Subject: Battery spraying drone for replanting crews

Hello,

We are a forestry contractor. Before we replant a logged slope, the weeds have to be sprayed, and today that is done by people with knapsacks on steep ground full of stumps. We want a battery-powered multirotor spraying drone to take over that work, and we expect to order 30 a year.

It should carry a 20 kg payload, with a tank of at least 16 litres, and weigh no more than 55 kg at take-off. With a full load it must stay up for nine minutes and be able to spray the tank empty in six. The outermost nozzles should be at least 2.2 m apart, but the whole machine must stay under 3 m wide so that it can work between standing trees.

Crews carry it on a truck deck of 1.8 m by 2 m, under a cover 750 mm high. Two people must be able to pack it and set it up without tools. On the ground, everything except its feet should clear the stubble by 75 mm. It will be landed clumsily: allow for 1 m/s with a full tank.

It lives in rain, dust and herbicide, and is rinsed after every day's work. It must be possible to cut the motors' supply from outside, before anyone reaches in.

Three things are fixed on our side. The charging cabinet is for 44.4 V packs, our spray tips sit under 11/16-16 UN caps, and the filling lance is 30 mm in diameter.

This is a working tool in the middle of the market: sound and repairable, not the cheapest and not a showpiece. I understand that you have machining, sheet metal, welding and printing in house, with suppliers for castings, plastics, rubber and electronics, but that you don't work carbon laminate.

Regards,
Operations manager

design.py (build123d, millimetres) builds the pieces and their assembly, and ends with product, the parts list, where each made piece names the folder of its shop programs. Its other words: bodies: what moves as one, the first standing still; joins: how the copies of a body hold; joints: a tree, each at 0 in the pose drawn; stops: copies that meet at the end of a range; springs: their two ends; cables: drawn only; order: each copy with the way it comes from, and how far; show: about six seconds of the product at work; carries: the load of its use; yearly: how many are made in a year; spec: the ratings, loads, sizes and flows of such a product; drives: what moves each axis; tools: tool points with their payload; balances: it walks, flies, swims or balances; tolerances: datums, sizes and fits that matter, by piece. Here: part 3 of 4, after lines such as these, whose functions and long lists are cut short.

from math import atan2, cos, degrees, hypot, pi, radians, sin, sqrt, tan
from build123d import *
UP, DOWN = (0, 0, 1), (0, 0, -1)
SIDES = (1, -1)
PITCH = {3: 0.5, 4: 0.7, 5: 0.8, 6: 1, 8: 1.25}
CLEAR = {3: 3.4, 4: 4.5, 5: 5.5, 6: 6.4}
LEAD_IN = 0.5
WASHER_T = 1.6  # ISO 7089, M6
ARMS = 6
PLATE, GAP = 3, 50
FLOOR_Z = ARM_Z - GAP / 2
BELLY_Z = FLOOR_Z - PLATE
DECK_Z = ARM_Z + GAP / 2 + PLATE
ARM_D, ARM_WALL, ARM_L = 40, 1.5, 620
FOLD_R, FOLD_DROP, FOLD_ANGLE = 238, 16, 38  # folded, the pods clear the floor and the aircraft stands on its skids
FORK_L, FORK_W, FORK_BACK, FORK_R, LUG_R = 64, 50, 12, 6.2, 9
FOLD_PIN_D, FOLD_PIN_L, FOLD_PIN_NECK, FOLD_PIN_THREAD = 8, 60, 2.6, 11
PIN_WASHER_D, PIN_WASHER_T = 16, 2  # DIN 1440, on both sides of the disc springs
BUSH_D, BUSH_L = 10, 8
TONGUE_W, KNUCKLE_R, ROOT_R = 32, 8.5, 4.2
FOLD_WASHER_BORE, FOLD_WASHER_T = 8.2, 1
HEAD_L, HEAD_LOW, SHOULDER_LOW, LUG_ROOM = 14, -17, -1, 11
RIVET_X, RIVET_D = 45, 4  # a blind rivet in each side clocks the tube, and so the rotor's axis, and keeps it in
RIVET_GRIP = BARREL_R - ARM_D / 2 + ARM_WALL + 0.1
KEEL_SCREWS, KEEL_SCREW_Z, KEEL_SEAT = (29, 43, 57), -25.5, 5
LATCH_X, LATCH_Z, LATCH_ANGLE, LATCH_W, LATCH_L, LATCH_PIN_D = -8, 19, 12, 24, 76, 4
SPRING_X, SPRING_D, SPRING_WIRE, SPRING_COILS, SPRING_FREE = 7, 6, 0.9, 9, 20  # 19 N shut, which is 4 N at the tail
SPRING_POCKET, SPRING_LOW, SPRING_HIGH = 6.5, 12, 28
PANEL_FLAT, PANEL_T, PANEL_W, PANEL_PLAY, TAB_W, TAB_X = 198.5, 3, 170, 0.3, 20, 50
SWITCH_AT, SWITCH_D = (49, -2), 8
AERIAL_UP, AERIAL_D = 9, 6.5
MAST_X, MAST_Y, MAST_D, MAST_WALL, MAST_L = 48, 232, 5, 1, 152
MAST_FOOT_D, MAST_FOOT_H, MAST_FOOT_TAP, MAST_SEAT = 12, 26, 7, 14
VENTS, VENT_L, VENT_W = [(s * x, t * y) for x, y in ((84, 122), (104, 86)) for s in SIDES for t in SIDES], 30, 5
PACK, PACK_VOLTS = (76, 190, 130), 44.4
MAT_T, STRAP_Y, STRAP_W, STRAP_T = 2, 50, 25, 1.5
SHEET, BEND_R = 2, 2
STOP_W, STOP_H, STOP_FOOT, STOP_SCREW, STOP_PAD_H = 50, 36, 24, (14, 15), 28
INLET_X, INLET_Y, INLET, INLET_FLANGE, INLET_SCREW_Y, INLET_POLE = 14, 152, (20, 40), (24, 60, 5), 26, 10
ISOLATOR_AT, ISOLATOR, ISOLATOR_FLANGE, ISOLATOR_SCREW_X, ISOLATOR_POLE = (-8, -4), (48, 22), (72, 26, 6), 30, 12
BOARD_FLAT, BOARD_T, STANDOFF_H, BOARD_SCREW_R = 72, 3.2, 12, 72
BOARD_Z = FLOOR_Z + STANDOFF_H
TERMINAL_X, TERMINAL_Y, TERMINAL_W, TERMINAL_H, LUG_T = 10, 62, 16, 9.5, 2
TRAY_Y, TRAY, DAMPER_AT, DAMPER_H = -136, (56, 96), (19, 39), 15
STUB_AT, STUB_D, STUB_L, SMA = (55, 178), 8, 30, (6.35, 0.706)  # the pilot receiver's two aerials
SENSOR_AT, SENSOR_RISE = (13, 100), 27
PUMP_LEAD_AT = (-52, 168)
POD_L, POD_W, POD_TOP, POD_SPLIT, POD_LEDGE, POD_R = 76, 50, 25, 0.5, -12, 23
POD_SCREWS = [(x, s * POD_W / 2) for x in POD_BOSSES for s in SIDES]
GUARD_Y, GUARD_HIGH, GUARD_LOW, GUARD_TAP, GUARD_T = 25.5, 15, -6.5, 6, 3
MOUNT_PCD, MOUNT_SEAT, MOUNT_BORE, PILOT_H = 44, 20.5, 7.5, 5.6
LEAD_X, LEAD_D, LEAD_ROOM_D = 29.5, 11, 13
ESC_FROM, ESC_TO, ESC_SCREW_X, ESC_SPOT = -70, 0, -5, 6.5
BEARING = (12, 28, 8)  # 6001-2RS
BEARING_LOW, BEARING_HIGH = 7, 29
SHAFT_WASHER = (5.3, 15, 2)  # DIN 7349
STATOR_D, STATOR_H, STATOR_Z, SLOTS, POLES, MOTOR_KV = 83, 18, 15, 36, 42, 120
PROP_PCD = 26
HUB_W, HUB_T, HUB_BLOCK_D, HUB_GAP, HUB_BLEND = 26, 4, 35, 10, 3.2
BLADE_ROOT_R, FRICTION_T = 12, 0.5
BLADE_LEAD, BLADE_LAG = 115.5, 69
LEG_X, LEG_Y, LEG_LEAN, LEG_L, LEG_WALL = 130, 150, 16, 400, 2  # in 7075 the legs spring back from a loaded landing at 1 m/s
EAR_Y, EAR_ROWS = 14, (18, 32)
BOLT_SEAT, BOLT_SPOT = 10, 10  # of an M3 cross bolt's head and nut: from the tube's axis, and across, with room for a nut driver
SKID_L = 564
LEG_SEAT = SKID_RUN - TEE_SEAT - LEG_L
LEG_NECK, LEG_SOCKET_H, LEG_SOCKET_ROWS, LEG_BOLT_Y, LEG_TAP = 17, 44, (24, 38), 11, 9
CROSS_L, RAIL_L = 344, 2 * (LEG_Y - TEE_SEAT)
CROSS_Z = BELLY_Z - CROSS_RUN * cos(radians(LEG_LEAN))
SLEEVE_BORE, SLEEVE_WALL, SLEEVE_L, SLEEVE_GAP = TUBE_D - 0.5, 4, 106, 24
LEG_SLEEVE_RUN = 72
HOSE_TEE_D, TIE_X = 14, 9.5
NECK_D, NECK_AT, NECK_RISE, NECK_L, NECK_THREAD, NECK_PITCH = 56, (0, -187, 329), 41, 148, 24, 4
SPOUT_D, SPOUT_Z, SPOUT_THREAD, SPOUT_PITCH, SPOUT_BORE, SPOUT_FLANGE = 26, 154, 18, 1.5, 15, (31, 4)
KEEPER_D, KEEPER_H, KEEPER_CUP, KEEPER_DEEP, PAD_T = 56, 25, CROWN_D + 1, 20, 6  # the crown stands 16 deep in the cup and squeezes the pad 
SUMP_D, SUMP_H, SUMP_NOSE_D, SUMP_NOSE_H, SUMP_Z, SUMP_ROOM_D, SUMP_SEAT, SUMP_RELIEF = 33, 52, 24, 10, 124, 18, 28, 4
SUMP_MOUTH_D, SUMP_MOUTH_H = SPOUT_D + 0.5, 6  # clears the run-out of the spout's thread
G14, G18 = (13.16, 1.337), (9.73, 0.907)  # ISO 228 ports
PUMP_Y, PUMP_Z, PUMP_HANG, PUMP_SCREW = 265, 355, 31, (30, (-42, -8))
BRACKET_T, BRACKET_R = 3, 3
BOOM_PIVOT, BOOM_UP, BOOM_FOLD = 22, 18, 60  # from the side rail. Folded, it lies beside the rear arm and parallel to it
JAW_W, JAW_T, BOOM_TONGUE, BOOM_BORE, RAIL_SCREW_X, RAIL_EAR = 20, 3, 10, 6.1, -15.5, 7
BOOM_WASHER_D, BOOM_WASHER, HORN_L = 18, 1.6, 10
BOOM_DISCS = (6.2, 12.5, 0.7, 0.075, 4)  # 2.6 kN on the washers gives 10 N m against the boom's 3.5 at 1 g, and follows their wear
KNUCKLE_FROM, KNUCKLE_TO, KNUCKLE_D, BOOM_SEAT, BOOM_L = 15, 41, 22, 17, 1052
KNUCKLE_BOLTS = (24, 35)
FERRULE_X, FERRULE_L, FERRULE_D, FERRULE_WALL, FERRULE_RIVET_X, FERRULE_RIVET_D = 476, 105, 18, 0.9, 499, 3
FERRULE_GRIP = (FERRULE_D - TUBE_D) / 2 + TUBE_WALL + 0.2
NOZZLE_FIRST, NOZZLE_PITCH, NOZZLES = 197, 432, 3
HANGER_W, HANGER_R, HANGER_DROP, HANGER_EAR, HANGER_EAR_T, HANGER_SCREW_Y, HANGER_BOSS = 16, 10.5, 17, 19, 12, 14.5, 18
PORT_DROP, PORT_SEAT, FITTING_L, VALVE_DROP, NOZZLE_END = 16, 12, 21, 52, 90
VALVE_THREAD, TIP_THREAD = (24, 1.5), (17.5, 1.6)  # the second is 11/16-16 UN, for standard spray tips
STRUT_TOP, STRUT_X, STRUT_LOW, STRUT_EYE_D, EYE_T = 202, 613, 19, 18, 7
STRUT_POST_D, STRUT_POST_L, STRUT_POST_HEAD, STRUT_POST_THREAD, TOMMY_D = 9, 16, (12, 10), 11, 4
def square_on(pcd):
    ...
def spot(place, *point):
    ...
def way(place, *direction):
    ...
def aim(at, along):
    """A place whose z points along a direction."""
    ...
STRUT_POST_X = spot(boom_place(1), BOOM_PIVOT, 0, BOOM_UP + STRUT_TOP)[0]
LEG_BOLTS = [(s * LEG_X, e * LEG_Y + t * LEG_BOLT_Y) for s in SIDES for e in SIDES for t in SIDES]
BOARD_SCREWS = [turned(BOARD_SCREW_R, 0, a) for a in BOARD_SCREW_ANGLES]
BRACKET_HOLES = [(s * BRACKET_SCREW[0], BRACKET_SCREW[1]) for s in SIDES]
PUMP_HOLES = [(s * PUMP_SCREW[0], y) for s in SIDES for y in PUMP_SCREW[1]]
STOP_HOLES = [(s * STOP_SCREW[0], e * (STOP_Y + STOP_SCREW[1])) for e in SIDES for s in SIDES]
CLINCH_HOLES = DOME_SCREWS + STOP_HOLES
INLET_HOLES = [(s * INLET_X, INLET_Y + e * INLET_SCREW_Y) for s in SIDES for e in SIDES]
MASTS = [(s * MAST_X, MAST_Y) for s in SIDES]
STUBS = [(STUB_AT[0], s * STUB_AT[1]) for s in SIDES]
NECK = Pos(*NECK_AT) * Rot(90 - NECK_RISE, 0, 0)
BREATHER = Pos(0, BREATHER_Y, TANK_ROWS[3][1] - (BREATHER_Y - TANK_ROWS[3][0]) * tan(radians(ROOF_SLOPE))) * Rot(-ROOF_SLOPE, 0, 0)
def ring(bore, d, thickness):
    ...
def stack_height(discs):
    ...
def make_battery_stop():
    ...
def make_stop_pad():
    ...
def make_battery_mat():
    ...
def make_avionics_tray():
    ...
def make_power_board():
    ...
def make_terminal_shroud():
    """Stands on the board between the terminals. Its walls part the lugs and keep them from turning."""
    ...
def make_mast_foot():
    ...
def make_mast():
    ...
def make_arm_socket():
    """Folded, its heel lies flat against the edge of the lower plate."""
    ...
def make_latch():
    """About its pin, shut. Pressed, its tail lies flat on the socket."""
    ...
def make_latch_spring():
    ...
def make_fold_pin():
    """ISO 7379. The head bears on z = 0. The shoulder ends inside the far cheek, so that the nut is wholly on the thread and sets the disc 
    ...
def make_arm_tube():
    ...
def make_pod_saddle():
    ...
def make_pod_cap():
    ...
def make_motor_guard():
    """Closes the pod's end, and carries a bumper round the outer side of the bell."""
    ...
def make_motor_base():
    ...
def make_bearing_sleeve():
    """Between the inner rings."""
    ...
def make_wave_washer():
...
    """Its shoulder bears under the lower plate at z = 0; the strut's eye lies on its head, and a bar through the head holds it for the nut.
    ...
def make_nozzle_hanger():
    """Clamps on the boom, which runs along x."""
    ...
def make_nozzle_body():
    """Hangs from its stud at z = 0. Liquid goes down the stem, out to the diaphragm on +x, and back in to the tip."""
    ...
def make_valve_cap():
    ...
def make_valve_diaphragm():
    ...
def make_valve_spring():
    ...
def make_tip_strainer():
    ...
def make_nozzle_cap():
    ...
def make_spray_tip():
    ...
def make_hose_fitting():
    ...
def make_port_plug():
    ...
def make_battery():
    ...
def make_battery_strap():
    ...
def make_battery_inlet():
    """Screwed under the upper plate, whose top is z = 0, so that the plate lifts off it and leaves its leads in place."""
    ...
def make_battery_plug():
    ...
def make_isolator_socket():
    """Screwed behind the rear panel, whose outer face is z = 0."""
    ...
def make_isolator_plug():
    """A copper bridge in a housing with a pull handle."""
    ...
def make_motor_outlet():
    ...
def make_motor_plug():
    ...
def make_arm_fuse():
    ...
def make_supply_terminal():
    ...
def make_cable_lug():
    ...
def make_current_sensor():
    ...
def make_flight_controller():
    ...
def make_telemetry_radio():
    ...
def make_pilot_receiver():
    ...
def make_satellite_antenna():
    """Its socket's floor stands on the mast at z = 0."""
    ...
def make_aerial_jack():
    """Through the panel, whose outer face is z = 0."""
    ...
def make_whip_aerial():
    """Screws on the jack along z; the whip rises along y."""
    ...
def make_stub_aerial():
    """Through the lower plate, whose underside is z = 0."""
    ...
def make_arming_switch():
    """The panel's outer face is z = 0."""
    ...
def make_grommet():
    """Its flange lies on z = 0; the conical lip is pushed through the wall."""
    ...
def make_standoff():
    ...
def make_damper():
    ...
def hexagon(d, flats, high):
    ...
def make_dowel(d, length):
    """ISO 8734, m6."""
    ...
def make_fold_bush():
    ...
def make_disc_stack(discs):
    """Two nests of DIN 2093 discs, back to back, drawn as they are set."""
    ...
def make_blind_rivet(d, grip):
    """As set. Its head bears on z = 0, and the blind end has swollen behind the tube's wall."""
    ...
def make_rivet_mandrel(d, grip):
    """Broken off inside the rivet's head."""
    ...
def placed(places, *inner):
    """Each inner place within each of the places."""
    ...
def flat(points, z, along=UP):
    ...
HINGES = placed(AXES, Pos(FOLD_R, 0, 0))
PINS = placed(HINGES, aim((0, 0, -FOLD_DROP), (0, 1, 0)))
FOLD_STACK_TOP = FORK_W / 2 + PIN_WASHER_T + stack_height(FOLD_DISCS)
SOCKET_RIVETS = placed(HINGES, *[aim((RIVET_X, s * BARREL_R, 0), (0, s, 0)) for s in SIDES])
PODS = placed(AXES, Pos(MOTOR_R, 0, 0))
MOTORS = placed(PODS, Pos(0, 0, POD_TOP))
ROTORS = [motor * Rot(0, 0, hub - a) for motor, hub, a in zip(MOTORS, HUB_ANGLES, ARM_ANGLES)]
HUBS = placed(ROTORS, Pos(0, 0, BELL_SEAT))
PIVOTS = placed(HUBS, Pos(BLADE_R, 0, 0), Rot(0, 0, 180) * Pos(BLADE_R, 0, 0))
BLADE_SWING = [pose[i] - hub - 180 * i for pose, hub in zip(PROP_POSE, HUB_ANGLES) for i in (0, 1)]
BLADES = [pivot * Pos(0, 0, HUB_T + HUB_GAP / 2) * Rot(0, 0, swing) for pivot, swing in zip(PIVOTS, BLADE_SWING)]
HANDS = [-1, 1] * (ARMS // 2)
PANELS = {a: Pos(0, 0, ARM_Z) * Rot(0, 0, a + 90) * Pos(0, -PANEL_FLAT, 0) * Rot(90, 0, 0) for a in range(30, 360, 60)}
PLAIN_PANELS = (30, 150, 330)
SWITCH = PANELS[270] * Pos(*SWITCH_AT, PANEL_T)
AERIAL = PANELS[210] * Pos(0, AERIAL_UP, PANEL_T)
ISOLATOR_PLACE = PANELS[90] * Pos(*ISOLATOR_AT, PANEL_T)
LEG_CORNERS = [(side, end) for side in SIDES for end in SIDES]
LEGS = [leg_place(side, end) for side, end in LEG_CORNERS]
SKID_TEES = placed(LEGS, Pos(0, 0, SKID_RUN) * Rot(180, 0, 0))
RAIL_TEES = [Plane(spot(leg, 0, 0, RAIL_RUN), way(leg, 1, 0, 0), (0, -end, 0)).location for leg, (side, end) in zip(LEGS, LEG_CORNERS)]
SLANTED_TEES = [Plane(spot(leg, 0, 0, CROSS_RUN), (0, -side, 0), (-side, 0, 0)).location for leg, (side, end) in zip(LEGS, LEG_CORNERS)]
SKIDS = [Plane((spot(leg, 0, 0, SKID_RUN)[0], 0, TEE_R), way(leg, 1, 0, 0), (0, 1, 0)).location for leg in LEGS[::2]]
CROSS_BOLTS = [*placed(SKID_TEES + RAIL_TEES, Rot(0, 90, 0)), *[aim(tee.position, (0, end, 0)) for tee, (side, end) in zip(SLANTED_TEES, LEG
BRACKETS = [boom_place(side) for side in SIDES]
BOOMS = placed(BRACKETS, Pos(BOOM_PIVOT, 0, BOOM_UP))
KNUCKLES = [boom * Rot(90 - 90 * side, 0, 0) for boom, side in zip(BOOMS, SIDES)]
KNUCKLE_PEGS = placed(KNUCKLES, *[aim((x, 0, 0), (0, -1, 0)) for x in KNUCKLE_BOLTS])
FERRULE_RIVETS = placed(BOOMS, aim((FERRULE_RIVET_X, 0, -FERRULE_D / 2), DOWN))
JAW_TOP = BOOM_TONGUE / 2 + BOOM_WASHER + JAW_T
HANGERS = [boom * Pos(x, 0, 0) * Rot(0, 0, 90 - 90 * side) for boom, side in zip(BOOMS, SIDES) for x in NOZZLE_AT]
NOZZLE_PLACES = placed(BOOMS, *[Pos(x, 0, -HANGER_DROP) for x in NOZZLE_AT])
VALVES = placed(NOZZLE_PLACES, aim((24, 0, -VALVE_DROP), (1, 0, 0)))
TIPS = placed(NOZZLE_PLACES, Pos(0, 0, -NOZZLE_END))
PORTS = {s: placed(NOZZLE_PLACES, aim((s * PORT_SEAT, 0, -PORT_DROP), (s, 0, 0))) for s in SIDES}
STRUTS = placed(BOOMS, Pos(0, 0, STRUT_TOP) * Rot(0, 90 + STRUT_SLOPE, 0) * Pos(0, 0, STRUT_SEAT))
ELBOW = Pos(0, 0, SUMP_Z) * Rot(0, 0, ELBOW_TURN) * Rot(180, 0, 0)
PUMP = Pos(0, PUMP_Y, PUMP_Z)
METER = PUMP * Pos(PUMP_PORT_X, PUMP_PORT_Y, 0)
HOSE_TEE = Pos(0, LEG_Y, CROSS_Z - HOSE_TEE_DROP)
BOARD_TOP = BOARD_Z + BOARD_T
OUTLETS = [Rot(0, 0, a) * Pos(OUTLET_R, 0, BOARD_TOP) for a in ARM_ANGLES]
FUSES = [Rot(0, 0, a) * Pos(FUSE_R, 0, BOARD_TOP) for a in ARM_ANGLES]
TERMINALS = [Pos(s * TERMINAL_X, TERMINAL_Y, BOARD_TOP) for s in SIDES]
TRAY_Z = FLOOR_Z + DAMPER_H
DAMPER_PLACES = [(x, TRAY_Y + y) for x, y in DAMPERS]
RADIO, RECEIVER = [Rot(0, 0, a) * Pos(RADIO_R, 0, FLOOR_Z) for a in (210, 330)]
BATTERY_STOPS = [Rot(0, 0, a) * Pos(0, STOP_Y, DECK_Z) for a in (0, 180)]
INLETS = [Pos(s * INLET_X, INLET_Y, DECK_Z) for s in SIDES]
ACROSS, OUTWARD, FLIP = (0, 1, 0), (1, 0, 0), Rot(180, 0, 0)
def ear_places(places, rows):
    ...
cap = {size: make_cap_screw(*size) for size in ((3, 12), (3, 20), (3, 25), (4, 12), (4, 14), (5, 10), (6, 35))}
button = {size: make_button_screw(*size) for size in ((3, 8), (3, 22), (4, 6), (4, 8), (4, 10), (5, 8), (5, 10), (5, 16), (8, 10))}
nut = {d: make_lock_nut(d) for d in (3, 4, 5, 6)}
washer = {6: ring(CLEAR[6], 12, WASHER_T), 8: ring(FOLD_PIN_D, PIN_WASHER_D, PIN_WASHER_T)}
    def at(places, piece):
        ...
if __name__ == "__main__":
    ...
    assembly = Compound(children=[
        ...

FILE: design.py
        *at(placed(PINS, Pos(0, 0, FOLD_STACK_TOP + PIN_WASHER_T)), make_fold_pin()),  # Fold pin
        *at(placed(PINS, FLIP * Pos(0, 0, FORK_W / 2)), washer[6]),  # Fold nut washer
        *at(placed(PINS, FLIP * Pos(0, 0, FORK_W / 2 + WASHER_T)), nut[6]),  # Fold nut
        *at(HINGES, make_arm_socket()),  # Arm socket
        *at(placed(placed(PINS, Pos(), FLIP), Pos(0, 0, TONGUE_W / 2 - LEAD_IN - BUSH_L)), make_fold_bush()),  # Fold bush
        *at(placed(placed(PINS, Pos(), FLIP), Pos(0, 0, TONGUE_W / 2)), ring(FOLD_WASHER_BORE, 2 * KNUCKLE_R, FOLD_WASHER_T)),  # Fold washer
        *at(SOCKET_RIVETS, make_blind_rivet(RIVET_D, RIVET_GRIP)),  # Socket rivet
        *at(SOCKET_RIVETS, make_rivet_mandrel(RIVET_D, RIVET_GRIP)),  # Socket rivet mandrel
        *at(placed(HINGES, *[aim((x, KEEL_SEAT, KEEL_SCREW_Z), ACROSS) for x in KEEL_SCREWS]), cap[3, 12]),  # Socket screw
        *at(placed(HINGES, Pos(LATCH_X, 0, LATCH_Z)), make_latch()),  # Latch
        *at(placed(HINGES, aim((LATCH_X, -TONGUE_W / 2, LATCH_Z), ACROSS)), make_dowel(LATCH_PIN_D, TONGUE_W)),  # Latch pin
        *at(placed(HINGES, Pos(SPRING_X, 0, SPRING_LOW)), make_latch_spring()),  # Latch spring
        *at(placed(HINGES, Pos(HEAD_L, 0, 0) * Rot(0, 90, 0)), make_arm_tube()),  # Arm tube

        *at(PODS, make_pod_saddle()),  # Pod saddle
        *at(PODS, make_pod_cap()),  # Pod cap
        *at(placed(PODS, *flat(POD_SCREWS, POD_LEDGE, DOWN)), cap[3, 20]),  # Pod screw
        *at(PODS, make_speed_controller()),  # Speed controller
        *at(PODS, make_phase_plug()),  # Phase plug
        *at(placed(PODS, aim((ESC_SCREW_X, 0, LEAD_IN - POD_R), DOWN)), button[3, 8]),  # Controller screw
        *at(PODS, make_motor_guard()),  # Motor guard
        *at(placed(PODS, *[aim((POD_L / 2 + GUARD_T, s * GUARD_Y, z), OUTWARD) for z in (GUARD_HIGH, GUARD_LOW) for s in SIDES]), button[3, 8]),  # Guard screw
        *at(placed(PODS, *flat(square_on(MOUNT_PCD), MOUNT_SEAT, DOWN)), cap[4, 12]),  # Motor screw
        *at(MOTORS, make_motor_base()),  # Motor base
        *at(placed(MOTORS, Pos(LEAD_X, 0, 0)), make_lead_bush()),  # Lead bush
        *at(MOTORS, make_stator()),  # Stator
        *at(placed(MOTORS, Pos(0, 0, BEARING_HIGH), Pos(0, 0, BEARING_LOW)), make_bearing_outer()),  # Bearing outer ring
        *at(placed(MOTORS, Pos(0, 0, BEARING_HIGH), Pos(0, 0, BEARING_LOW)), make_bearing_inner()),  # Bearing inner ring
        *at(placed(MOTORS, Pos(0, 0, BEARING_LOW + BEARING[2])), make_bearing_sleeve()),  # Bearing sleeve
        *at(placed(MOTORS, Pos(0, 0, PILOT_H)), make_wave_washer()),  # Wave washer
        *at(ROTORS, make_motor_bell()),  # Motor bell
        *at(ROTORS, make_magnet_ring()),  # Magnet ring
        *at(ROTORS, make_motor_shaft()),  # Motor shaft
        *at(placed(ROTORS, Pos(0, 0, BEARING_LOW - SHAFT_WASHER[2])), ring(*SHAFT_WASHER)),  # Shaft washer
        *at(placed(ROTORS, aim((0, 0, BEARING_LOW - SHAFT_WASHER[2]), DOWN)), button[5, 10]),  # Shaft screw

        *at(HUBS, make_propeller_hub()),  # Propeller hub
        *at(placed(HUBS, Pos(0, 0, HUB_T + HUB_GAP)), make_propeller_plate()),  # Propeller plate
        *at(placed(HUBS, *flat(square_on(PROP_PCD), HUB_T + HUB_GAP + PLATE)), button[3, 22]),  # Propeller screw
        *at(PIVOTS, make_blade_post()),  # Blade post
        *at(placed(PIVOTS, Pos(0, 0, HUB_T + HUB_GAP + PLATE)), button[5, 8]),  # Blade screw
        *at(placed(PIVOTS, Pos(0, 0, HUB_T), Pos(0, 0, HUB_T + HUB_GAP - FRICTION_T)), ring(8.2, 20, FRICTION_T)),  # Friction washer
        *at([place for i, place in enumerate(BLADES) if HANDS[i // 2] < 0], make_clockwise_blade()),  # Clockwise blade
        *at([place for i, place in enumerate(BLADES) if HANDS[i // 2] > 0], make_anticlockwise_blade()),  # Anticlockwise blade

        *at(LEGS, make_leg_socket()),  # Leg socket
        *at(flat(LEG_BOLTS, FLOOR_Z), cap[5, 10]),  # Leg bolt
        *at(placed(LEGS, Pos(0, 0, LEG_SEAT)), make_leg()),  # Leg
        *at(placed(LEGS, Pos(0, 0, LEG_SLEEVE_RUN)), make_leg_sleeve()),  # Leg sleeve
        *at(SKID_TEES + RAIL_TEES, make_tee()),  # Tee
        *at(SLANTED_TEES, make_slanted_tee()),  # Slanted tee
        *at(ear_places(LEGS, LEG_SOCKET_ROWS), cap[3, 12]),  # Leg socket screw
        *at(ear_places(SKID_TEES + RAIL_TEES, EAR_ROWS), cap[3, 12]),  # Tee screw
        *at(ear_places(SLANTED_TEES, SLANT_ROWS), cap[3, 12]),  # Slanted tee screw
        *at(placed(CROSS_BOLTS, Pos(0, 0, BOLT_SEAT)), cap[3, 25]),  # Cross bolt
        *at(placed(CROSS_BOLTS, FLIP * Pos(0, 0, BOLT_SEAT)), nut[3]),  # Cross nut
        *at(placed(SKIDS, Pos(0, 0, -SKID_L / 2)), make_skid()),  # Skid
        *at(placed(SKIDS, Pos(0, 0, SKID_L / 2), aim((0, 0, -SKID_L / 2), DOWN)), make_tube_plug()),  # Skid plug
        *at(placed(BRACKETS, aim((0, -RAIL_L / 2, 0), ACROSS)), make_side_rail()),  # Side rail
        *at([aim((-CROSS_L / 2, end * LEG_Y, CROSS_Z), OUTWARD) for end in SIDES], make_crossbar()),  # Crossbar
        *at([aim((side * SLEEVE_GAP / 2, end * LEG_Y, CROSS_Z), (side, 0, 0)) for side, end in LEG_CORNERS], make_crossbar_sleeve()),  # Crossbar sleeve

        make_tank(),  # Tank-1
        BREATHER * make_breather(),  # Breather-1
        NECK * make_filler_neck(),  # Filler neck-1
        make_spout(),  # Spout-1
        NECK * Pos(0, 0, NECK_L) * make_filler_cap(),  # Filler cap-1
        Pos(0, 0, BELLY_Z) * make_tank_keeper(),  # Tank keeper-1
        Pos(0, 0, BELLY_Z - KEEPER_H + KEEPER_DEEP) * FLIP * button[5, 16],  # Keeper screw-1
        Pos(0, 0, FLOOR_Z) * nut[5],  # Keeper nut-1
        Pos(0, 0, BELLY_Z - KEEPER_H + KEEPER_DEEP - PAD_T) * make_keeper_pad(),  # Keeper pad-1
        Pos(0, 0, SUMP_Z) * make_sump_cap(),  # Sump cap-1
        Pos(0, 0, SUMP_Z + SUMP_SEAT) * make_sump_strainer(),  # Sump strainer-1
        ELBOW * make_outlet_elbow(),  # Outlet elbow-1
        Pos(0, 0, BELLY_Z) * make_pump_bracket(),  # Pump bracket-1
        *at(flat(BRACKET_HOLES, BELLY_Z - BRACKET_T, DOWN), cap[4, 14]),  # Bracket screw
        *at(flat(BRACKET_HOLES, FLOOR_Z), nut[4]),  # Bracket nut
        PUMP * make_pump(),  # Pump-1
        PUMP * make_pump_rotor(),  # Pump rotor-1
        PUMP * aim((-26, PUMP_PORT_Y, 0), (-1, 0, 0)) * make_pump_port(SUCTION_D),  # Pump inlet-1

        PUMP * aim((26, PUMP_PORT_Y, 0), OUTWARD) * make_pump_port(DELIVERY_D),  # Pump outlet-1
        *at(placed([PUMP], *flat(PUMP_HOLES, PUMP_HANG + BRACKET_T)), button[4, 10]),  # Pump screw
        METER * make_flow_meter(),  # Flow meter-1
        HOSE_TEE * make_hose_tee(),  # Hose tee-1
        *at([Pos(s * TIE_X, LEG_Y, CROSS_Z) for s in SIDES], make_tee_tie()),  # Tee tie

        *at(BRACKETS, make_boom_bracket()),  # Boom bracket
        *at(placed(BRACKETS, aim((RAIL_SCREW_X, 0, -RAIL_EAR), DOWN)), cap[4, 14]),  # Rail screw
        *at(placed(BOOMS, FLIP * Pos(0, 0, JAW_TOP)), make_disc_stack(BOOM_DISCS)),  # Boom spring
        *at(placed(BOOMS, FLIP * Pos(0, 0, JAW_TOP + stack_height(BOOM_DISCS))), washer[6]),  # Boom bolt washer
        *at(placed(BOOMS, FLIP * Pos(0, 0, JAW_TOP + stack_height(BOOM_DISCS) + WASHER_T)), cap[6, 35]),  # Boom bolt
        *at(placed(BOOMS, Pos(0, 0, JAW_TOP)), nut[6]),  # Boom nut
        *at(placed(BOOMS, Pos(0, 0, BOOM_TONGUE / 2), Pos(0, 0, -BOOM_TONGUE / 2 - BOOM_WASHER)), ring(CLEAR[6], BOOM_WASHER_D, BOOM_WASHER)),  # Boom washer
        *at(KNUCKLES, make_boom_knuckle()),  # Boom knuckle
        *at(placed(KNUCKLE_PEGS, Pos(0, 0, BOLT_SEAT)), cap[3, 25]),  # Knuckle bolt
        *at(placed(KNUCKLE_PEGS, FLIP * Pos(0, 0, BOLT_SEAT)), nut[3]),  # Knuckle nut
        *at(placed(BOOMS, Pos(BOOM_SEAT, 0, 0) * Rot(0, 90, 0)), make_boom_tube()),  # Boom tube
        *at(placed(BOOMS, Pos(FERRULE_X, 0, 0) * Rot(0, 90, 0)), make_boom_ferrule()),  # Boom ferrule
        *at(FERRULE_RIVETS, make_blind_rivet(FERRULE_RIVET_D, FERRULE_GRIP)),  # Ferrule rivet
        *at(FERRULE_RIVETS, make_rivet_mandrel(FERRULE_RIVET_D, FERRULE_GRIP)),  # Ferrule rivet mandrel
        *at(placed(BOOMS, aim((BOOM_SEAT + BOOM_L, 0, 0), OUTWARD)), make_tube_plug()),  # Boom plug
        *at(STRUTS, make_strut()),  # Strut
        *at(placed(BOOMS, Pos(0, 0, STRUT_TOP)), make_strut_eye()),  # Strut eye
        *at(placed(BOOMS, Pos(STRUT_X, 0, 0)), make_strut_collar()),  # Strut collar
        *at([Pos(s * STRUT_POST_X, 0, BELLY_Z) for s in SIDES], make_strut_post()),  # Strut post
        *at([Pos(s * STRUT_POST_X, 0, FLOOR_Z) for s in SIDES], nut[6]),  # Strut nut
        *at(HANGERS, make_nozzle_hanger()),  # Nozzle hanger
        *at(placed(HANGERS, aim((0, HANGER_SCREW_Y, -HANGER_EAR_T / 2), DOWN)), cap[3, 12]),  # Hanger screw
        *at(NOZZLE_PLACES, make_nozzle_body()),  # Nozzle body
        *at(VALVES, make_valve_diaphragm()),  # Valve diaphragm
        *at(placed(VALVES, Pos(0, 0, 3)), make_valve_spring()),  # Valve spring
        *at(VALVES, make_valve_cap()),  # Valve cap
        *at(TIPS, make_tip_strainer()),  # Tip strainer
        *at(TIPS, make_spray_tip()),  # Spray tip
        *at(TIPS, make_nozzle_cap()),  # Nozzle cap
        *at(PORTS[-1] + [port for i, port in enumerate(PORTS[1]) if i % NOZZLES < NOZZLES - 1], make_hose_fitting()),  # Hose fitting
        *at(PORTS[1][NOZZLES - 1::NOZZLES], make_port_plug()),  # Port plug

        *at(flat(BOARD_SCREWS, FLOOR_Z), make_standoff()),  # Standoff
        *at(flat(BOARD_SCREWS, BELLY_Z, DOWN), button[3, 8]),  # Standoff screw
        Pos(0, 0, BOARD_Z) * make_power_board(),  # Power board-1
        *at(flat(BOARD_SCREWS, BOARD_TOP), button[3, 8]),  # Board screw
        *at(FUSES, make_arm_fuse()),  # Arm fuse
        *at(OUTLETS, make_motor_outlet()),  # Motor outlet
        *at(OUTLETS, make_motor_plug()),  # Motor plug
        *at(TERMINALS, make_supply_terminal()),  # Supply terminal
        *at(placed(TERMINALS, Pos(0, 0, TERMINAL_H)), make_cable_lug()),  # Cable lug
        *at(placed(TERMINALS, Pos(0, 0, TERMINAL_H + LUG_T)), button[8, 10]),  # Lug screw
        Pos(0, TERMINAL_Y, BOARD_TOP) * make_terminal_shroud(),  # Terminal shroud-1
        ISOLATOR_PLACE * make_isolator_socket(),  # Isolator socket-1
        ISOLATOR_PLACE * make_isolator_plug(),  # Isolator plug-1
        *at([ISOLATOR_PLACE * Pos(s * ISOLATOR_SCREW_X, 0, 0) for s in SIDES], button[4, 8]),  # Isolator screw
        Pos(*SENSOR_AT, FLOOR_Z) * make_current_sensor(),  # Current sensor-1
        *at(flat(DAMPER_PLACES, FLOOR_Z), make_damper()),  # Damper
        *at(flat(DAMPER_PLACES, BELLY_Z, DOWN), button[4, 8]),  # Damper screw
        Pos(0, TRAY_Y, TRAY_Z) * make_avionics_tray(),  # Avionics tray-1
        *at(flat(DAMPER_PLACES, TRAY_Z + SHEET), button[4, 6]),  # Tray screw
        Pos(0, TRAY_Y, TRAY_Z + SHEET) * make_flight_controller(),  # Flight controller-1
        RADIO * make_telemetry_radio(),  # Telemetry radio-1
        RECEIVER * make_pilot_receiver(),  # Pilot receiver-1
        AERIAL * make_aerial_jack(),  # Aerial jack-1
        *at([AERIAL, *flat(STUBS, FLOOR_Z)], hexagon(SMA[0], 8, 2)),  # Aerial nut
        *at(flat(STUBS, BELLY_Z, DOWN), make_stub_aerial()),  # Stub aerial
        AERIAL * Pos(0, 0, 2) * make_whip_aerial(),  # Whip aerial-1
        SWITCH * make_arming_switch(),  # Arming switch-1
        SWITCH * aim((0, 0, -PANEL_T), DOWN) * hexagon(SWITCH_D, 11, 2),  # Switch nut-1
        *at([Pos(*PUMP_LEAD_AT, FLOOR_Z), *placed([PANELS[90]], *[Pos(s * MAST_X, AERIAL_UP, PANEL_T) for s in SIDES])], make_grommet()),  # Grommet
        *at(flat(MASTS, DECK_Z), make_mast_foot()),  # Mast foot
        *at(flat(MASTS, DECK_Z - PLATE, DOWN), button[4, 8]),  # Mast screw
        *at(flat(MASTS, DECK_Z + MAST_SEAT), make_mast()),  # Mast
        *at(flat(MASTS, DECK_Z + MAST_SEAT + MAST_L), make_satellite_antenna()),  # Satellite antenna
        Pos(0, 0, DECK_Z) * make_battery_mat(),  # Battery mat-1
        *at(BATTERY_STOPS, make_battery_stop()),  # Battery stop
        *at(placed(BATTERY_STOPS, Pos(0, 0, STOP_H - STOP_PAD_H / 2) * Rot(90, 0, 0)), make_stop_pad()),  # Stop pad
        *at(flat(STOP_HOLES, DECK_Z + SHEET), button[4, 8]),  # Stop screw
        *at([Pos(s * PACK[0] / 2, 0, DECK_Z + MAT_T) for s in SIDES], make_battery()),  # Battery
        *at([Pos(0, s * STRAP_Y, DECK_Z) for s in SIDES], make_battery_strap()),  # Battery strap
        *at(INLETS, make_battery_inlet()),  # Battery inlet
        *at(flat(INLET_HOLES, DECK_Z), button[3, 8]),  # Inlet screw
        *at(INLETS, make_battery_plug()),  # Battery plug
    ])


# The product

def copies(name, k, each=1):
    """The copies of a piece that belong to the k-th arm, leg or boom."""
    return [f"{name}-{each * k + i + 1}" for i in range(each)]


def copy(name, k):
    return f"{name}-{k + 1}"


def every(name, count):
    return copies(name, 0, count)


def made(name, material, finish, **more):
    return {name: {"folder": name.lower().replace(" ", "_"), "material": material, "finish": finish, **more}}


def bought(name, what, material, finish, grams, **more):
    return {name: {"bought": what, "material": material, "finish": finish, "grams": grams, **more}}


def standard(what, *names):
    return {name: {"bought": what, "finish": "stainless steel"} for name in names}


def thread(male, size, start, end):
    d, pitch = size if isinstance(size, tuple) else (size, PITCH[size])
    return {"male": male, "d": d, "pitch": pitch, "from": list(start), "to": list(end)}


def upright(male, size, start, end):
    return thread(male, size, (0, 0, start), (0, 0, end))


def put(names, direction=None, travel=0, **more):
    step = {"put": [names] if isinstance(names, str) else list(names), **more}
    return {**step, "from": [round(v, 5) for v in direction], "travel": travel} if direction else step


def group(name, steps, direction, travel):
    return [{"group": name, "steps": steps}, put("@" + name, direction, travel)]


AL, AL_HARD, AL_SHEET, STAINLESS = "aluminium 6061-T6", "aluminium 7075-T6", "aluminium 5052-H32", "stainless steel 303"
BLACK, BRIGHT, PLASTIC, GLOSS = "black anodised", "aluminium", "black plastic", "#111113 plastic"
MOTOR_KIT = "frameless outrunner motor 8318, 120 KV, 36 slots, 42 poles, 12S, 70 A"
NOZZLE_KIT = "spray nozzle body with 0.7 bar diaphragm check valve, 50 mesh strainer, screw cap and 110 degree fan tip of size 025"
PUMP_KIT = "brushless motor with controller and self-priming diaphragm pump head, 12S to 14S, 60 W, 5 L/min, 0.35 MPa, IP67"
LARGE_RIVET, SMALL_RIVET = "blind rivet 4 x 8, dome, aluminium, grip 3 to 5", "blind rivet 3 x 6, dome, aluminium, grip 1.5 to 3.5"
TUBE_PLUG = "tube end plug or cap, plug for tube dia. 16 x 1-2"
PIECES = {
    **made("Lower plate", AL, BRIGHT), **made("Upper plate", AL, BLACK), **made("Spacer", AL, BLACK), **made("Dome", "ASA", "#1c1c1e plastic"),
    **made("Side panel", "ASA", PLASTIC), **made("Front panel", "ASA", PLASTIC), **made("Aerial panel", "ASA", PLASTIC), **made("Rear panel", AL, BLACK),
    **made("Dome gasket", "foam", "black foam"), **made("Notch seal", "foam", "black foam"), **made("Terminal shroud", "PA12", PLASTIC),  # the foam is closed-cell EPDM
    **made("Hinge fork", AL, BLACK), **made("Arm socket", AL, BRIGHT), **made("Latch", AL_HARD, BRIGHT),
    **made("Latch spring", "stainless steel 304", "stainless steel"), **made("Arm tube", AL, BLACK),
    **made("Pod saddle", AL, BLACK), **made("Pod cap", AL, BLACK), **made("Motor guard", "PA12", PLASTIC),
    **made("Motor base", AL, BLACK), **made("Bearing sleeve", AL, BRIGHT), **made("Motor bell", AL, BLACK), **made("Motor shaft", STAINLESS, "stainless steel"),
    **made("Propeller hub", AL_HARD, BRIGHT), **made("Propeller plate", AL, BRIGHT), **made("Blade post", "stainless steel 17-4PH H1025", "stainless steel"),
    **made("Leg socket", AL, BLACK), **made("Tee", AL, BLACK), **made("Slanted tee", AL, BLACK), **made("Leg", AL_HARD, BLACK), **made("Skid", AL, BLACK),
    **made("Side rail", AL, BLACK), **made("Crossbar", AL_HARD, BLACK), **made("Crossbar sleeve", "rubber EPDM", "black rubber"), **made("Leg sleeve", "foam", "black foam"),
    **made("Tank", "HDPE", GLOSS), **made("Filler neck", "HDPE", GLOSS, threads=[upright(True, (NECK_D, NECK_PITCH), NECK_L - NECK_THREAD, NECK_L)]),
    **made("Spout", "HDPE", GLOSS, threads=[upright(True, (SPOUT_D, SPOUT_PITCH), SPOUT_Z, SPOUT_Z + SPOUT_THREAD)]),
    **made("Tank keeper", "acetal (POM)", PLASTIC), **made("Keeper pad", "foam", "black foam"),
    **made("Sump cap", "acetal (POM)", PLASTIC, threads=[upright(False, (SPOUT_D, SPOUT_PITCH), SUMP_H - SUMP_MOUTH_H, SUMP_SEAT + SUMP_RELIEF), upright(False, G14, 0, SUMP_NOSE_H + 2)]),
    **made("Pump bracket", AL_SHEET, BLACK), **made("Battery stop", AL_SHEET, BRIGHT), **made("Avionics tray", AL_SHEET, BRIGHT),
    **made("Battery mat", "rubber EPDM", "black rubber"), **made("Stop pad", "rubber EPDM", "black rubber"),
    **made("Boom bracket", AL, BRIGHT), **made("Boom knuckle", AL, BLACK), **made("Boom tube", AL_HARD, BLACK), **made("Strut", AL, BLACK), **made("Nozzle hanger", AL, BRIGHT),
    **made("Boom ferrule", AL, BLACK), **made("Strut eye", "PA12", PLASTIC), **made("Strut collar", "PA12", PLASTIC), **made("Strut post", STAINLESS, "stainless steel", threads=[upright(True, 6, 2, STRUT_POST_THREAD)]),
    **made("Mast foot", AL, BLACK), **made("Mast", AL_HARD, BLACK), **made("Power board", "FR4", "green"),

    # Screws without a lock nut go in with threadlocker; those of the lugs, and all that touch plastic, have a nylon patch instead. No join says so
    **standard("ISO7380 M3x8", "Board screw", "Controller screw", "Guard screw", "Standoff screw", "Inlet screw"), **standard("ISO7380 M3x22", "Propeller screw"),
    **standard("ISO7380 M4x6", "Tray screw"), **standard("ISO7380 M4x8", "Isolator screw", "Stop screw", "Damper screw", "Mast screw"),
    **standard("ISO7380 M4x10", "Lower plate screw", "Upper plate screw", "Pump screw"),
    **standard("ISO7380 M5x8", "Blade screw"), **standard("ISO7380 M5x16", "Keeper screw"), **standard("ISO7380 M8x10", "Lug screw"),
    **standard("ISO4762 M3x12", "Socket screw", "Leg socket screw", "Tee screw", "Slanted tee screw", "Hanger screw"), **standard("ISO4762 M3x20", "Pod screw"),
    **standard("ISO4762 M3x25", "Cross bolt", "Knuckle bolt"), **standard("ISO4762 M4x12", "Motor screw"), **standard("ISO4762 M4x14", "Rail screw", "Bracket screw"),
    **standard("ISO4762 M5x10", "Leg bolt"), **standard("ISO4762 M6x35", "Boom bolt"), **standard("ISO7089 M6", "Fold nut washer", "Boom bolt washer"),
    **standard("ISO10511 M3", "Cross nut", "Knuckle nut"), **standard("ISO7040 M5", "Keeper nut"),
    **standard("ISO10511 M4", "Bracket nut"), **standard("ISO7040 M6", "Fold nut", "Boom nut", "Strut nut"), **standard("CLINCH M4", "Clinch nut"),
    **standard("BEARING 6001", "Bearing outer ring", "Bearing inner ring"),  # sealed on both sides
    **bought("Catch dowel", "hardened dowel pin ISO 8734, 5 x 50, stainless", "stainless steel 420", "stainless steel", 7.6),
    **bought("Latch pin", "hardened dowel pin ISO 8734, 4 x 32, stainless", "stainless steel 420", "stainless steel", 3.1),
    **bought("Boom washer", "friction washer 6.4 x 18 x 1.6, woven phenolic lining", "phenolic laminate", "brown plastic", 0.5),
    **bought("Fold washer", "friction washer 8.2 x 17 x 1, woven phenolic lining", "phenolic laminate", "brown plastic", 0.25),
    **bought("Boom spring", "stack of eight disc springs DIN 2093 A 12.5 x 6.2 x 0.7, stainless, 6.2 free, 2640 N at 5.75", "stainless spring steel 301", "stainless steel", 4.1),
    **bought("Fold spring", "stack of eight disc springs DIN 2093 A 16 x 8.2 x 0.9, stainless, 7.9 free, 4040 N at 7.38", "stainless spring steel 301", "stainless steel", 8.4),
    **bought("Fold pin washer", "washer for pins DIN 1440, 8 x 16 x 2, stainless", "stainless steel 304", "stainless steel", 2.4),
    **bought("Wave washer", "wave spring washer for bearing 6001, 27.6 x 23 x 0.3, 40 N", "spring steel", "bright steel", 0.43, flexible=True),
    **bought("Socket rivet", LARGE_RIVET, "aluminium AlMg3.5", BRIGHT, 0.33, set=True), **bought("Socket rivet mandrel", LARGE_RIVET, "mild steel", "zinc steel", 0.37),
    **bought("Ferrule rivet", SMALL_RIVET, "aluminium AlMg3.5", BLACK, 0.13, set=True), **bought("Ferrule rivet mandrel", SMALL_RIVET, "mild steel", "zinc steel", 0.17),
    **bought("Dome screw", "captive knurled panel screw M4 x 8 with locking spring, head 13", "stainless steel 303", "blackened steel", 7, threads=[upright(True, 4, 0, -8)]),
    **bought("Vent membrane", "self-adhesive vent membrane on a polyester backing, 36 x 11, IP67", "PET", PLASTIC, 0.1),
    **bought("Fold pin", "stainless shoulder screw 8 x 60, M6, ISO 7379, A2-70", "stainless steel 304", "stainless steel", 31, threads=[upright(True, 6, -FOLD_PIN_L - FOLD_PIN_NECK, -FOLD_PIN_L - FOLD_PIN_THREAD)]),
    **bought("Shaft screw", "button head screw M5 x 10, ISO 7380, A2-70, precoated with thread lock", "stainless steel 304", "stainless steel", 2.2, threads=[upright(True, 5, 0, -10)]),
    **bought("Shaft washer", "heavy washer DIN 7349 M5, 15 x 2, stainless", "stainless steel 304", "stainless steel", 2.4),
    **bought("Fold bush", "wrapped composite bush 8 x 10 x 8", "mild steel strip with sintered bronze and PTFE lining", "tin-plated steel", 1.7),
    **bought("Lead bush", "snap-in nylon cable bush for an 11 mm hole in a 9 mm wall", "PA6", PLASTIC, 0.4),
    **bought("Friction washer", "nylon washer 8.2 x 20 x 0.5", "PA6", "white plastic", 0.15),
    **bought("Skid plug", TUBE_PLUG, "polyethylene", PLASTIC, 1), **bought("Boom plug", TUBE_PLUG, "polyethylene", PLASTIC, 1),
    **bought("Grommet", "push-in cable grommet with conical lip, hole 12, bore 8, wall 3", "rubber", "black rubber", 1),
    **bought("Standoff", "hexagon standoff M3 x 12, female-female, 5.5 across flats, brass", "brass", "brass", 2.1, threads=[upright(False, 3, z, STANDOFF_H / 2) for z in (0, STANDOFF_H)]),
    **bought("Damper", "silicone gel vibration mount 15 x 15, 1 N/mm, two M4 inserts", "silicone", "dark grey rubber", 6, threads=[upright(False, 4, 0, 6.5), upright(False, 4, DAMPER_H, DAMPER_H - 6.5)]),
    **bought("Tee tie", "cable tie 3.6 x 100", "PA6", PLASTIC, 0.4, flexible=True),
    **bought("Battery strap", "hook-and-loop battery strap 25 x 750 with buckle", "fabric", "black fabric", 26, flexible=True),

    **bought("Stator", MOTOR_KIT, "electrical steel and copper", "copper", 370), **bought("Magnet ring", MOTOR_KIT, "steel and NdFeB", "steel", 175),
    **bought("Speed controller", "potted brushless speed controller for a 40 mm arm, 12S, 80 A, PWM in, with a keyed three-pole socket", "aluminium", BLACK, 90,
             threads=[thread(False, 3, (ESC_SCREW_X, 0, ARM_WALL - ARM_D / 2), (ESC_SCREW_X, 0, ARM_WALL - ARM_D / 2 + 7))]),
    **bought("Phase plug", "keyed three-pole cable plug with 5.5 mm contacts, sealed, 80 A", "PA6", PLASTIC, 9),
    **bought("Clockwise blade", "folding propeller blade 30 x 10.5 inch, clockwise", "carbon composite", "#26262a plastic", 72),
    **bought("Anticlockwise blade", "folding propeller blade 30 x 10.5 inch, anticlockwise", "carbon composite", "#26262a plastic", 72),
    **bought("Filler cap", "tank cap with liner and one-way vent, thread 56 x 4", "PP", "#3d9be0 plastic", 24, threads=[upright(False, (NECK_D, NECK_PITCH), 0, -NECK_THREAD)]),
    **bought("Breather", "push-in tank breather with float valve, for a 12 mm hole in a 3 mm wall", "rubber FKM", "black rubber", 3),
    **bought("Sump strainer", "filter washer 23 mm, FKM with 50 mesh stainless thimble", "rubber FKM", "black rubber", 2),
    **bought("Outlet elbow", "long push-in elbow G1/4 with O-ring, 12 mm tube, all metal, 10 bar", "brass", "nickel", 42, threads=[upright(True, G14, 0, -7)]),
    **bought("Pump", PUMP_KIT, "PA6-GF30 and aluminium", PLASTIC, 300, threads=[thread(False, 4, (x, y, PUMP_HANG), (x, y, PUMP_HANG - 8)) for x, y in PUMP_HOLES]),
    **bought("Pump rotor", PUMP_KIT, "steel", "steel", 80), **bought("Pump inlet", PUMP_KIT, "acetal (POM)", "#1f7fe0 plastic", 5), **bought("Pump outlet", PUMP_KIT, "acetal (POM)", "#1f7fe0 plastic", 5),
    **bought("Flow meter", "turbine flow meter with Hall output, 0.3 to 8 L/min, 10 bar, 8 mm stem and push-in port, 5 V 0.05 W, IP67", "acetal (POM)", PLASTIC, 28),
    **bought("Hose tee", "push-in tee, 8 mm tube, 10 bar", "acetal (POM)", "light grey plastic", 9),
    **bought("Nozzle body", NOZZLE_KIT, "PA6-GF30", PLASTIC, 34, threads=[upright(True, 6, 0, 8), upright(True, TIP_THREAD, -NOZZLE_END, 13.5 - NOZZLE_END), thread(True, VALVE_THREAD, (24, 0, -VALVE_DROP), (13, 0, -VALVE_DROP)),
             *[thread(False, G18, (s * PORT_SEAT, 0, -PORT_DROP), (s * (PORT_SEAT - 7), 0, -PORT_DROP)) for s in SIDES]]),
    **bought("Valve cap", NOZZLE_KIT, "PA6-GF30", PLASTIC, 10, threads=[upright(False, VALVE_THREAD, -9, 1)]), **bought("Valve diaphragm", NOZZLE_KIT, "rubber FKM", "black rubber", 1),
    **bought("Valve spring", NOZZLE_KIT, "stainless steel 304", "stainless steel", 0.5), **bought("Tip strainer", NOZZLE_KIT, "stainless steel 304", "stainless steel", 1),
    **bought("Nozzle cap", NOZZLE_KIT, "PA6", PLASTIC, 6, threads=[upright(False, TIP_THREAD, 13, -2)]), **bought("Spray tip", NOZZLE_KIT, "acetal (POM)", "#b49ad8 plastic", 2),
    **bought("Hose fitting", "push-in fitting G1/8 with O-ring, 8 mm tube, straight, 10 bar", "brass", "nickel", 16.7, threads=[upright(True, G18, 0, -6)]),
    **bought("Port plug", "blanking plug G1/8 with seal", "PA6", PLASTIC, 1, threads=[upright(True, G18, 0, -6)]),

    **bought("Battery", "lithium polymer battery 12S, 44.4 V, 16 Ah, 15C, with 200 A fuse, protection board and thermistor", "lithium polymer", "dark grey plastic", 4200),
    **bought("Battery inlet", "keyed panel socket with 10 mm contacts and two M3 inserts, 200 A, 450 A for 10 s", "PA6", "#e0b020 plastic", 40,
             threads=[thread(False, 3, (0, s * INLET_SCREW_Y, -PLATE), (0, s * INLET_SCREW_Y, -PLATE - INLET_FLANGE[2])) for s in SIDES]),
    **bought("Battery plug", "keyed anti-spark plug with 10 mm contacts, 200 A, 450 A for 10 s", "PA6", PLASTIC, 40),
    **bought("Isolator socket", "sealed panel socket for a loop plug, with 14 mm contacts and two M4 inserts, 60 V, 300 A, 600 A for 10 s", "PA6-GF30", PLASTIC, 62,
             threads=[thread(False, 4, (s * ISOLATOR_SCREW_X, 0, -PANEL_T), (s * ISOLATOR_SCREW_X, 0, -PANEL_T - ISOLATOR_FLANGE[2])) for s in SIDES]),
    **bought("Isolator plug", "anti-spark loop plug with pull handle and detent, 60 V, 300 A, 600 A for 10 s", "PA6-GF30", "#e0b020 plastic", 68),
    **bought("Motor outlet", "keyed two-pole board socket with 6.5 mm contacts, 80 A continuous", "PA6", "#e0b020 plastic", 12),
    **bought("Motor plug", "keyed two-pole cable plug with 6.5 mm contacts, 80 A continuous", "PA6", "#e0b020 plastic", 11),
    **bought("Arm fuse", "surface-mount fuse 80 A, 70 V DC, opens within 0.5 s at 480 A", "PA6-GF30", "light grey plastic", 4),
    **bought("Supply terminal", "solder-in power terminal M8, 36 pins, 300 A, 500 A for 10 s", "brass", "tin", 17, threads=[upright(False, 8, TERMINAL_H, 0)]),
    **bought("Cable lug", "crimp lug M8 for two 8 AWG wires", "copper", "tin", 11),
    **bought("Current sensor", "Hall ring current sensor, 500 A, 5 V", "PBT-GF30", "blue plastic", 40),
    **bought("Flight controller", "flight controller with three inertial units and barometer, 5 V 2.5 W, 8 PWM outputs", "aluminium", "aluminium", 75),
    **bought("Telemetry radio", "telemetry radio 900 MHz, 5 V 4 W", "aluminium", BLACK, 30), **bought("Pilot receiver", "radio control receiver 2.4 GHz with two aerial sockets, 5 V 0.5 W", "ABS", PLASTIC, 17),
    **bought("Satellite antenna", "satellite receiver with compass, 5 V 0.7 W", "ASA", "dark grey plastic", 35),
    **bought("Aerial jack", "SMA bulkhead jack", "brass", "gold", 4, threads=[upright(True, SMA, 0, 8)]),
    **bought("Aerial nut", "SMA panel nut", "brass", "gold", 0.4, threads=[upright(False, SMA, 0, 2)]),
    **bought("Whip aerial", "right-angle whip aerial 900 MHz, SMA", "TPU", PLASTIC, 22, threads=[upright(False, SMA, 0, 6)]),
    **bought("Stub aerial", "bulkhead stub aerial 2.4 GHz, IP67, with coaxial lead and plug", "TPU", PLASTIC, 8, threads=[upright(True, SMA, 0, -PLATE - 5)]),
    **bought("Arming switch", "lit panel push button 8 mm, momentary, 5 V 0.5 A", "stainless steel 304", "stainless steel", 5, threads=[upright(True, (SWITCH_D, 0.75), 0, -10)]),
    **bought("Switch nut", "panel nut M8 x 0.75", "brass", "nickel", 1, threads=[upright(False, (SWITCH_D, 0.75), 0, 2)]),
}

BODIES, JOINTS, JOINS, STOPS, SPRINGS, DRIVES, CABLES = {"frame": ["Lower plate-1"]}, [], [], [], [], [], []


def rivet(name, k):
    return [copy(name, k), copy(f"{name} mandrel", k)]


def blade_copy(k, i):
    return copy("Clockwise blade" if HANDS[k] < 0 else "Anticlockwise blade", k // 2 * 2 + i)


for k, (hinge, motor) in enumerate(zip(HINGES, MOTORS)):
    arm, latch, rotor, across = f"arm {k + 1}", f"latch {k + 1}", f"rotor {k + 1}", way(hinge, *ACROSS)
    BODIES[arm] = [name for piece, each in (("Arm socket", 1), ("Fold bush", 2), ("Fold washer", 2), ("Socket screw", 3), ("Socket rivet", 2), ("Socket rivet mandrel", 2),
                                            ("Latch pin", 1), ("Latch spring", 1), ("Arm tube", 1),
                                            ("Pod saddle", 1), ("Pod cap", 1), ("Pod screw", 6), ("Speed controller", 1), ("Phase plug", 1), ("Controller screw", 1), ("Motor guard", 1), ("Guard screw", 4),
                                            ("Motor screw", 4), ("Motor base", 1), ("Lead bush", 1), ("Stator", 1), ("Bearing outer ring", 2), ("Wave washer", 1)) for name in copies(piece, k, each)]
    BODIES[latch] = [copy("Latch", k)]
    BODIES[rotor] = [name for piece, each in (("Motor bell", 1), ("Magnet ring", 1), ("Motor shaft", 1), ("Bearing inner ring", 2), ("Bearing sleeve", 1), ("Shaft washer", 1), ("Shaft screw", 1),
                                              ("Propeller hub", 1), ("Propeller plate", 1), ("Propeller screw", 4), ("Blade post", 2), ("Blade screw", 2), ("Friction washer", 4)) for name in copies(piece, k, each)]
    boom_first = {0: {"right boom": BOOM_FOLD}, ARMS // 2: {"left boom": BOOM_FOLD}}.get(k, {})
    JOINTS += [
        {"name": f"fold {k + 1}", "type": "hinge", "on": "frame", "moves": arm, "at": spot(hinge, 0, 0, -FOLD_DROP), "axis": across, "range": [0, FOLD_ANGLE],
         "after": {**boom_first, latch: LATCH_ANGLE}, "holds_by": [copy("Fold washer", 2 * k), copy("Hinge fork", k)]},  # spread, it is latched as well
        {"name": latch, "type": "hinge", "on": arm, "moves": latch, "at": spot(hinge, LATCH_X, 0, LATCH_Z), "axis": across, "range": [0, LATCH_ANGLE]},
        {"name": rotor, "type": "hinge", "on": arm, "moves": rotor, "at": spot(motor, 0, 0, BEARING_HIGH), "axis": (0, 0, HANDS[k])}]
    STOPS += [{"joint": f"fold {k + 1}", "at": 0, "between": [copy("Arm socket", k), copy("Hinge fork", k)]},
              {"joint": f"fold {k + 1}", "at": FOLD_ANGLE, "between": [copy("Arm socket", k), "Lower plate-1"]},
              {"joint": latch, "at": 0, "between": [copy("Latch", k), copy("Catch dowel", k)]},
              {"joint": latch, "at": LATCH_ANGLE, "between": [copy("Latch", k), copy("Arm socket", k)]}]
    SPRINGS.append({"copy": copy("Latch spring", k), "from": [arm, spot(hinge, SPRING_X, 0, SPRING_LOW)], "to": [latch, spot(hinge, SPRING_X, 0, SPRING_HIGH)]})
    # Hover takes 2.5 N m at 32 A for 82 N, a sixth of the loaded aircraft; the rating is that of 45 A, which the whole supply bears without a break.
    # 5.6 N m at 70 A gives 170 N on charged packs, and about 140 N at 42 V. The speed is that without a propeller
    DRIVES.append({"joint": rotor, "by": [copy("Stator", k), copy("Magnet ring", k)], "rated": 3.6, "peak": 5.6, "speed": round(MOTOR_KV * PACK_VOLTS * 6), "brake": False})
    for i in (0, 1):
        name, swing = f"blade {k + 1}{'ab'[i]}", HANDS[k] * BLADE_SWING[2 * k + i]
        BODIES[name] = [blade_copy(k, i)]
        JOINTS.append({"name": name, "type": "hinge", "on": rotor, "moves": name, "at": spot(BLADES[2 * k + i], 0, 0, 0), "axis": (0, 0, HANDS[k]),
                       "range": [-BLADE_LAG - swing, BLADE_LEAD - swing], "holds_by": [copy("Friction washer", 4 * k + 2 * i), blade_copy(k, i)]})
    JOINS += [[copy("Catch dowel", k), copy("Hinge fork", k), "press"], [copy("Latch pin", k), copy("Arm socket", k), "press"],
              *[[bush, copy("Arm socket", k), "press"] for bush in copies("Fold bush", k, 2)],
              *[[washer, copy("Arm socket", k), "glue"] for washer in copies("Fold washer", k, 2)],
              *[[name, copy("Arm tube", k), "stake"] for name in copies("Socket rivet", k, 2)], *[[*rivet("Socket rivet", 2 * k + i), "crimp"] for i in (0, 1)],
              *[[copy(clamp, k), copy("Arm tube", k), "clamp"] for clamp in ("Arm socket", "Pod saddle", "Pod cap")],
              [copy("Stator", k), copy("Motor base", k), "glue"], [copy("Magnet ring", k), copy("Motor bell", k), "glue"],  # retaining compound for 175 C
              [copy("Lead bush", k), copy("Motor base", k), "snap"], [copy("Motor shaft", k), copy("Motor bell", k), "press"],
              *[[post, copy("Propeller hub", k), "press"] for post in copies("Blade post", k, 2)],
              [copy("Bearing outer ring", 2 * k), copy("Motor base", k), "press"],  # pressed in wet with the same retaining compound, which holds it when the post is warm
              [copy("Arm fuse", k), "Power board-1", "solder"],
              [copy("Motor outlet", k), "Power board-1", "solder"], *[[copy("Notch seal", k), wall, "glue"] for wall in (copy("Hinge fork", k), "Upper plate-1")],
              [copy("Motor plug", k), copy("Motor outlet", k), "press"], [copy("Phase plug", k), copy("Speed controller", k), "press"]]  # plugged in by hand, and held by their sprung contacts

NOZZLE_PARTS = ("Nozzle body", "Valve diaphragm", "Valve spring", "Valve cap", "Tip strainer", "Spray tip", "Nozzle cap")
BOOM_NAMES = ("right boom", "left boom")
for k, (name, side, boom) in enumerate(zip(BOOM_NAMES, SIDES, BOOMS)):
    BODIES[name] = [*[copy(piece, k) for piece in ("Boom knuckle", "Boom tube", "Boom ferrule", "Ferrule rivet", "Ferrule rivet mandrel", "Boom plug", "Strut", "Strut eye", "Strut collar", "Port plug")],
                    *copies("Knuckle bolt", k, len(KNUCKLE_BOLTS)), *copies("Knuckle nut", k, len(KNUCKLE_BOLTS)),
                    *[c for piece in ("Nozzle hanger", "Hanger screw", *NOZZLE_PARTS) for c in copies(piece, k, NOZZLES)],
                    *copies("Hose fitting", k, NOZZLES), *copies("Hose fitting", NOZZLES + k, NOZZLES - 1)]
    JOINTS.append({"name": name, "type": "hinge", "on": "frame", "moves": name, "at": spot(boom, 0, 0, 0), "axis": way(boom, 0, 0, side), "range": [0, BOOM_FOLD],
                   "holds_by": [copy("Boom washer", 2 * k), copy("Boom knuckle", k)]})
    STOPS += [{"joint": name, "at": angle, "between": [copy("Boom knuckle", k), copy("Boom bracket", k)]} for angle in (0, BOOM_FOLD)]
    JOINS += [*[[copy(a, k), copy(b, k), "glue"] for a, b in (("Boom tube", "Boom knuckle"), ("Strut collar", "Boom tube"), ("Strut", "Strut collar"), ("Strut", "Strut eye"),
                                                            ("Boom ferrule", "Boom tube"), ("Mast", "Mast foot"), ("Satellite antenna", "Mast"))],
              *[[hanger, copy("Boom tube", k), "clamp"] for hanger in copies("Nozzle hanger", k, NOZZLES)], [copy("Boom bracket", k), copy("Side rail", k), "clamp"],
              [copy("Boom plug", k), copy("Boom tube", k), "press"], [copy("Ferrule rivet", k), copy("Boom tube", k), "stake"], [*rivet("Ferrule rivet", k), "crimp"],
              [copy("Stop pad", k), copy("Battery stop", k), "glue"], [copy("Supply terminal", k), "Power board-1", "solder"],
              [copy("Battery plug", k), copy("Battery inlet", k), "press"],  # plugged in by hand, and held by its sprung contacts
              *[[copy("Battery strap", k), other, "tie"] for other in ("Battery-1", "Battery-2")],  # drawn tight through its buckle and closed by hook and loop
              *[[copy("Tee tie", k), other, "tie"] for other in ("Hose tee-1", "Crossbar-1")]]

for k in range(len(LEGS)):
    JOINS += [*[[clamp, copy("Leg", k), "clamp"] for clamp in (copy("Leg socket", k), copy("Tee", k), copy("Tee", k + 4), copy("Slanted tee", k))],
              [copy("Tee", k), copy("Skid", k // 2), "clamp"], [copy("Tee", k + 4), copy("Side rail", k // 2), "clamp"], [copy("Slanted tee", k), copy("Crossbar", k % 2), "clamp"],
              [copy("Skid plug", k), copy("Skid", k // 2), "press"],
              [copy("Crossbar sleeve", k), copy("Crossbar", k % 2), "press"], [copy("Leg sleeve", k), copy("Leg", k), "press"]]  # the sleeves are stretched on

PANEL_NAMES = every("Side panel", len(PLAIN_PANELS)) + ["Front panel-1", "Aerial panel-1", "Rear panel-1"]
JOINS += [*[[name, "Lower plate-1", "glue"] for name in ("Telemetry radio-1", "Pilot receiver-1", "Current sensor-1")],
          ["Flight controller-1", "Avionics tray-1", "glue"],  # these four stand on double-sided foam tape
          *[[name, "Lower plate-1", "glue"] for name in PANEL_NAMES + every("Vent membrane", len(VENTS))],  # the panels are bedded in silicone all round
          ["Dome gasket-1", "Upper plate-1", "glue"], ["Terminal shroud-1", "Power board-1", "glue"],
          ["Isolator plug-1", "Isolator socket-1", "press"], ["Flow meter-1", "Pump outlet-1", "press"],  # pushed in by hand, and held by a detent and a collet
          ["Filler neck-1", "Tank-1", "weld"], ["Spout-1", "Tank-1", "weld"], ["Breather-1", "Tank-1", "snap"], ["Battery mat-1", "Upper plate-1", "glue"],
          *[[nut, "Upper plate-1", "press"] for nut in every("Clinch nut", len(CLINCH_HOLES))],
          ["Grommet-1", "Lower plate-1", "snap"], ["Grommet-2", "Rear panel-1", "snap"], ["Grommet-3", "Rear panel-1", "snap"]]

BODIES["pump shaft"] = ["Pump rotor-1"]
JOINTS.append({"name": "pump", "type": "hinge", "on": "frame", "moves": "pump shaft", "at": spot(PUMP, 0, 0, 0), "axis": ACROSS})
DRIVES.append({"joint": "pump", "by": ["Pump-1", "Pump rotor-1"], "rated": 0.12, "peak": 0.2, "speed": 4000 * 6, "brake": False})


def arm_steps(k):
    """One arm, with its motor and propeller, built aside and pinned into its fork."""
    out, across, back = way(HINGES[k], *OUTWARD), way(HINGES[k], *ACROSS), way(HINGES[k], 0, -1, 0)
    bearings = list(zip(copies("Bearing outer ring", k, 2), copies("Bearing inner ring", k, 2)))
    washers = copies("Friction washer", k, 4)
    bell = [put(copy("Motor bell", k)), put(copy("Magnet ring", k), DOWN, 30), put(copy("Motor shaft", k), UP, 15)]
    motor = [put(copy("Motor base", k)), put(bearings[0], DOWN, 40), put(copy("Lead bush", k), UP, 18), put(copy("Stator", k), UP, 30),
             *group(f"bell {k + 1}", bell, UP, 36),  # lowered by a jack screw, against the magnets' pull
             put(copy("Bearing sleeve", k), DOWN, 32), put(bearings[1], DOWN, 18), put(copy("Shaft washer", k), DOWN, 10), put(copy("Shaft screw", k), DOWN, 20),  # tightened to 3 N m
             put(copy("Wave washer", k), DOWN, 10), put(copy("Pod saddle", k), DOWN, 10), put(copies("Motor screw", k, 4), DOWN, 35)]
    propeller = [put(copy("Propeller hub", k)), put(copies("Blade post", k, 2), DOWN, 20), put(washers[::2], UP, 15), put([blade_copy(k, 0), blade_copy(k, 1)], UP, 15),
                 put(washers[1::2], UP, 6), put(copy("Propeller plate", k), UP, 6), put(copies("Blade screw", k, 2), UP, 12)]
    arm = [put(copy("Arm socket", k)), *[put(copy(piece, 2 * k + i), side, 10) for piece in ("Fold bush", "Fold washer") for i, side in enumerate((across, back))],
           put(copy("Latch spring", k), UP, 20), put(copy("Latch", k), UP, 20), put(copy("Latch pin", k), across, 45), put(copy("Arm tube", k), out, 55),
           put(rivet("Socket rivet", 2 * k), across, 12), put(rivet("Socket rivet", 2 * k + 1), back, 12), put(copies("Socket screw", k, 3), across, 20),
           put(copy("Speed controller", k), out, 96),  # its leads and plug go ahead of it, through the tube and the socket
           *group(f"motor {k + 1}", motor, UP, 25), put(copy("Phase plug", k), out, 50), put(copy("Pod cap", k), DOWN, 25),
           put(copies("Pod screw", k, 6), DOWN, 32), put(copy("Controller screw", k), DOWN, 12), put(copy("Motor guard", k), out, 35), put(copies("Guard screw", k, 4), out, 25)]
    pin = [put(copy("Fold pin", k)), put(copy("Fold pin washer", 2 * k), back, 75), put(copy("Fold spring", k), back, 75), put(copy("Fold pin washer", 2 * k + 1), back, 75)]
    over_catch = [(0, 0, 4.5), way(HINGES[k], 45, 0, 0)]
    return [{"group": f"arm {k + 1}", "steps": arm}, put(f"@arm {k + 1}", path=over_catch), *group(f"pin {k + 1}", pin, across, 64),
            put(copy("Fold nut washer", k), back, 13), put(copy("Fold nut", k), back, 13),
            put(copy("Motor plug", k), path=[way(HINGES[k], 15, 0, 0), (0, 0, 50)]), put(copy("Notch seal", k), path=[way(HINGES[k], -75, 0, 0), (0, 0, 50)]),  # through the deck's window
            *group(f"propeller {k + 1}", propeller, UP, 10), put(copies("Propeller screw", k, 4), UP, 25)]


def cross_bolts(bolt, nut, places, numbers):
    return [step for k in numbers for step in (put(copy(bolt, k), way(places[k], *UP), 28), put(copy(nut, k), way(places[k], *DOWN), 8))]


def crossbar_steps(e):
    steps = [put(copy("Crossbar", e))]
    for k in (e, e + 2):
        out = (LEG_CORNERS[k][0], 0, 0)
        steps += [put(copy("Crossbar sleeve", k), out, 165), put(copy("Slanted tee", k), out, 35), put(copies("Slanted tee screw", k, 4), way(SLANTED_TEES[k], *OUTWARD), 16)]
    return group(f"crossbar {e + 1}", steps, DOWN, 60)
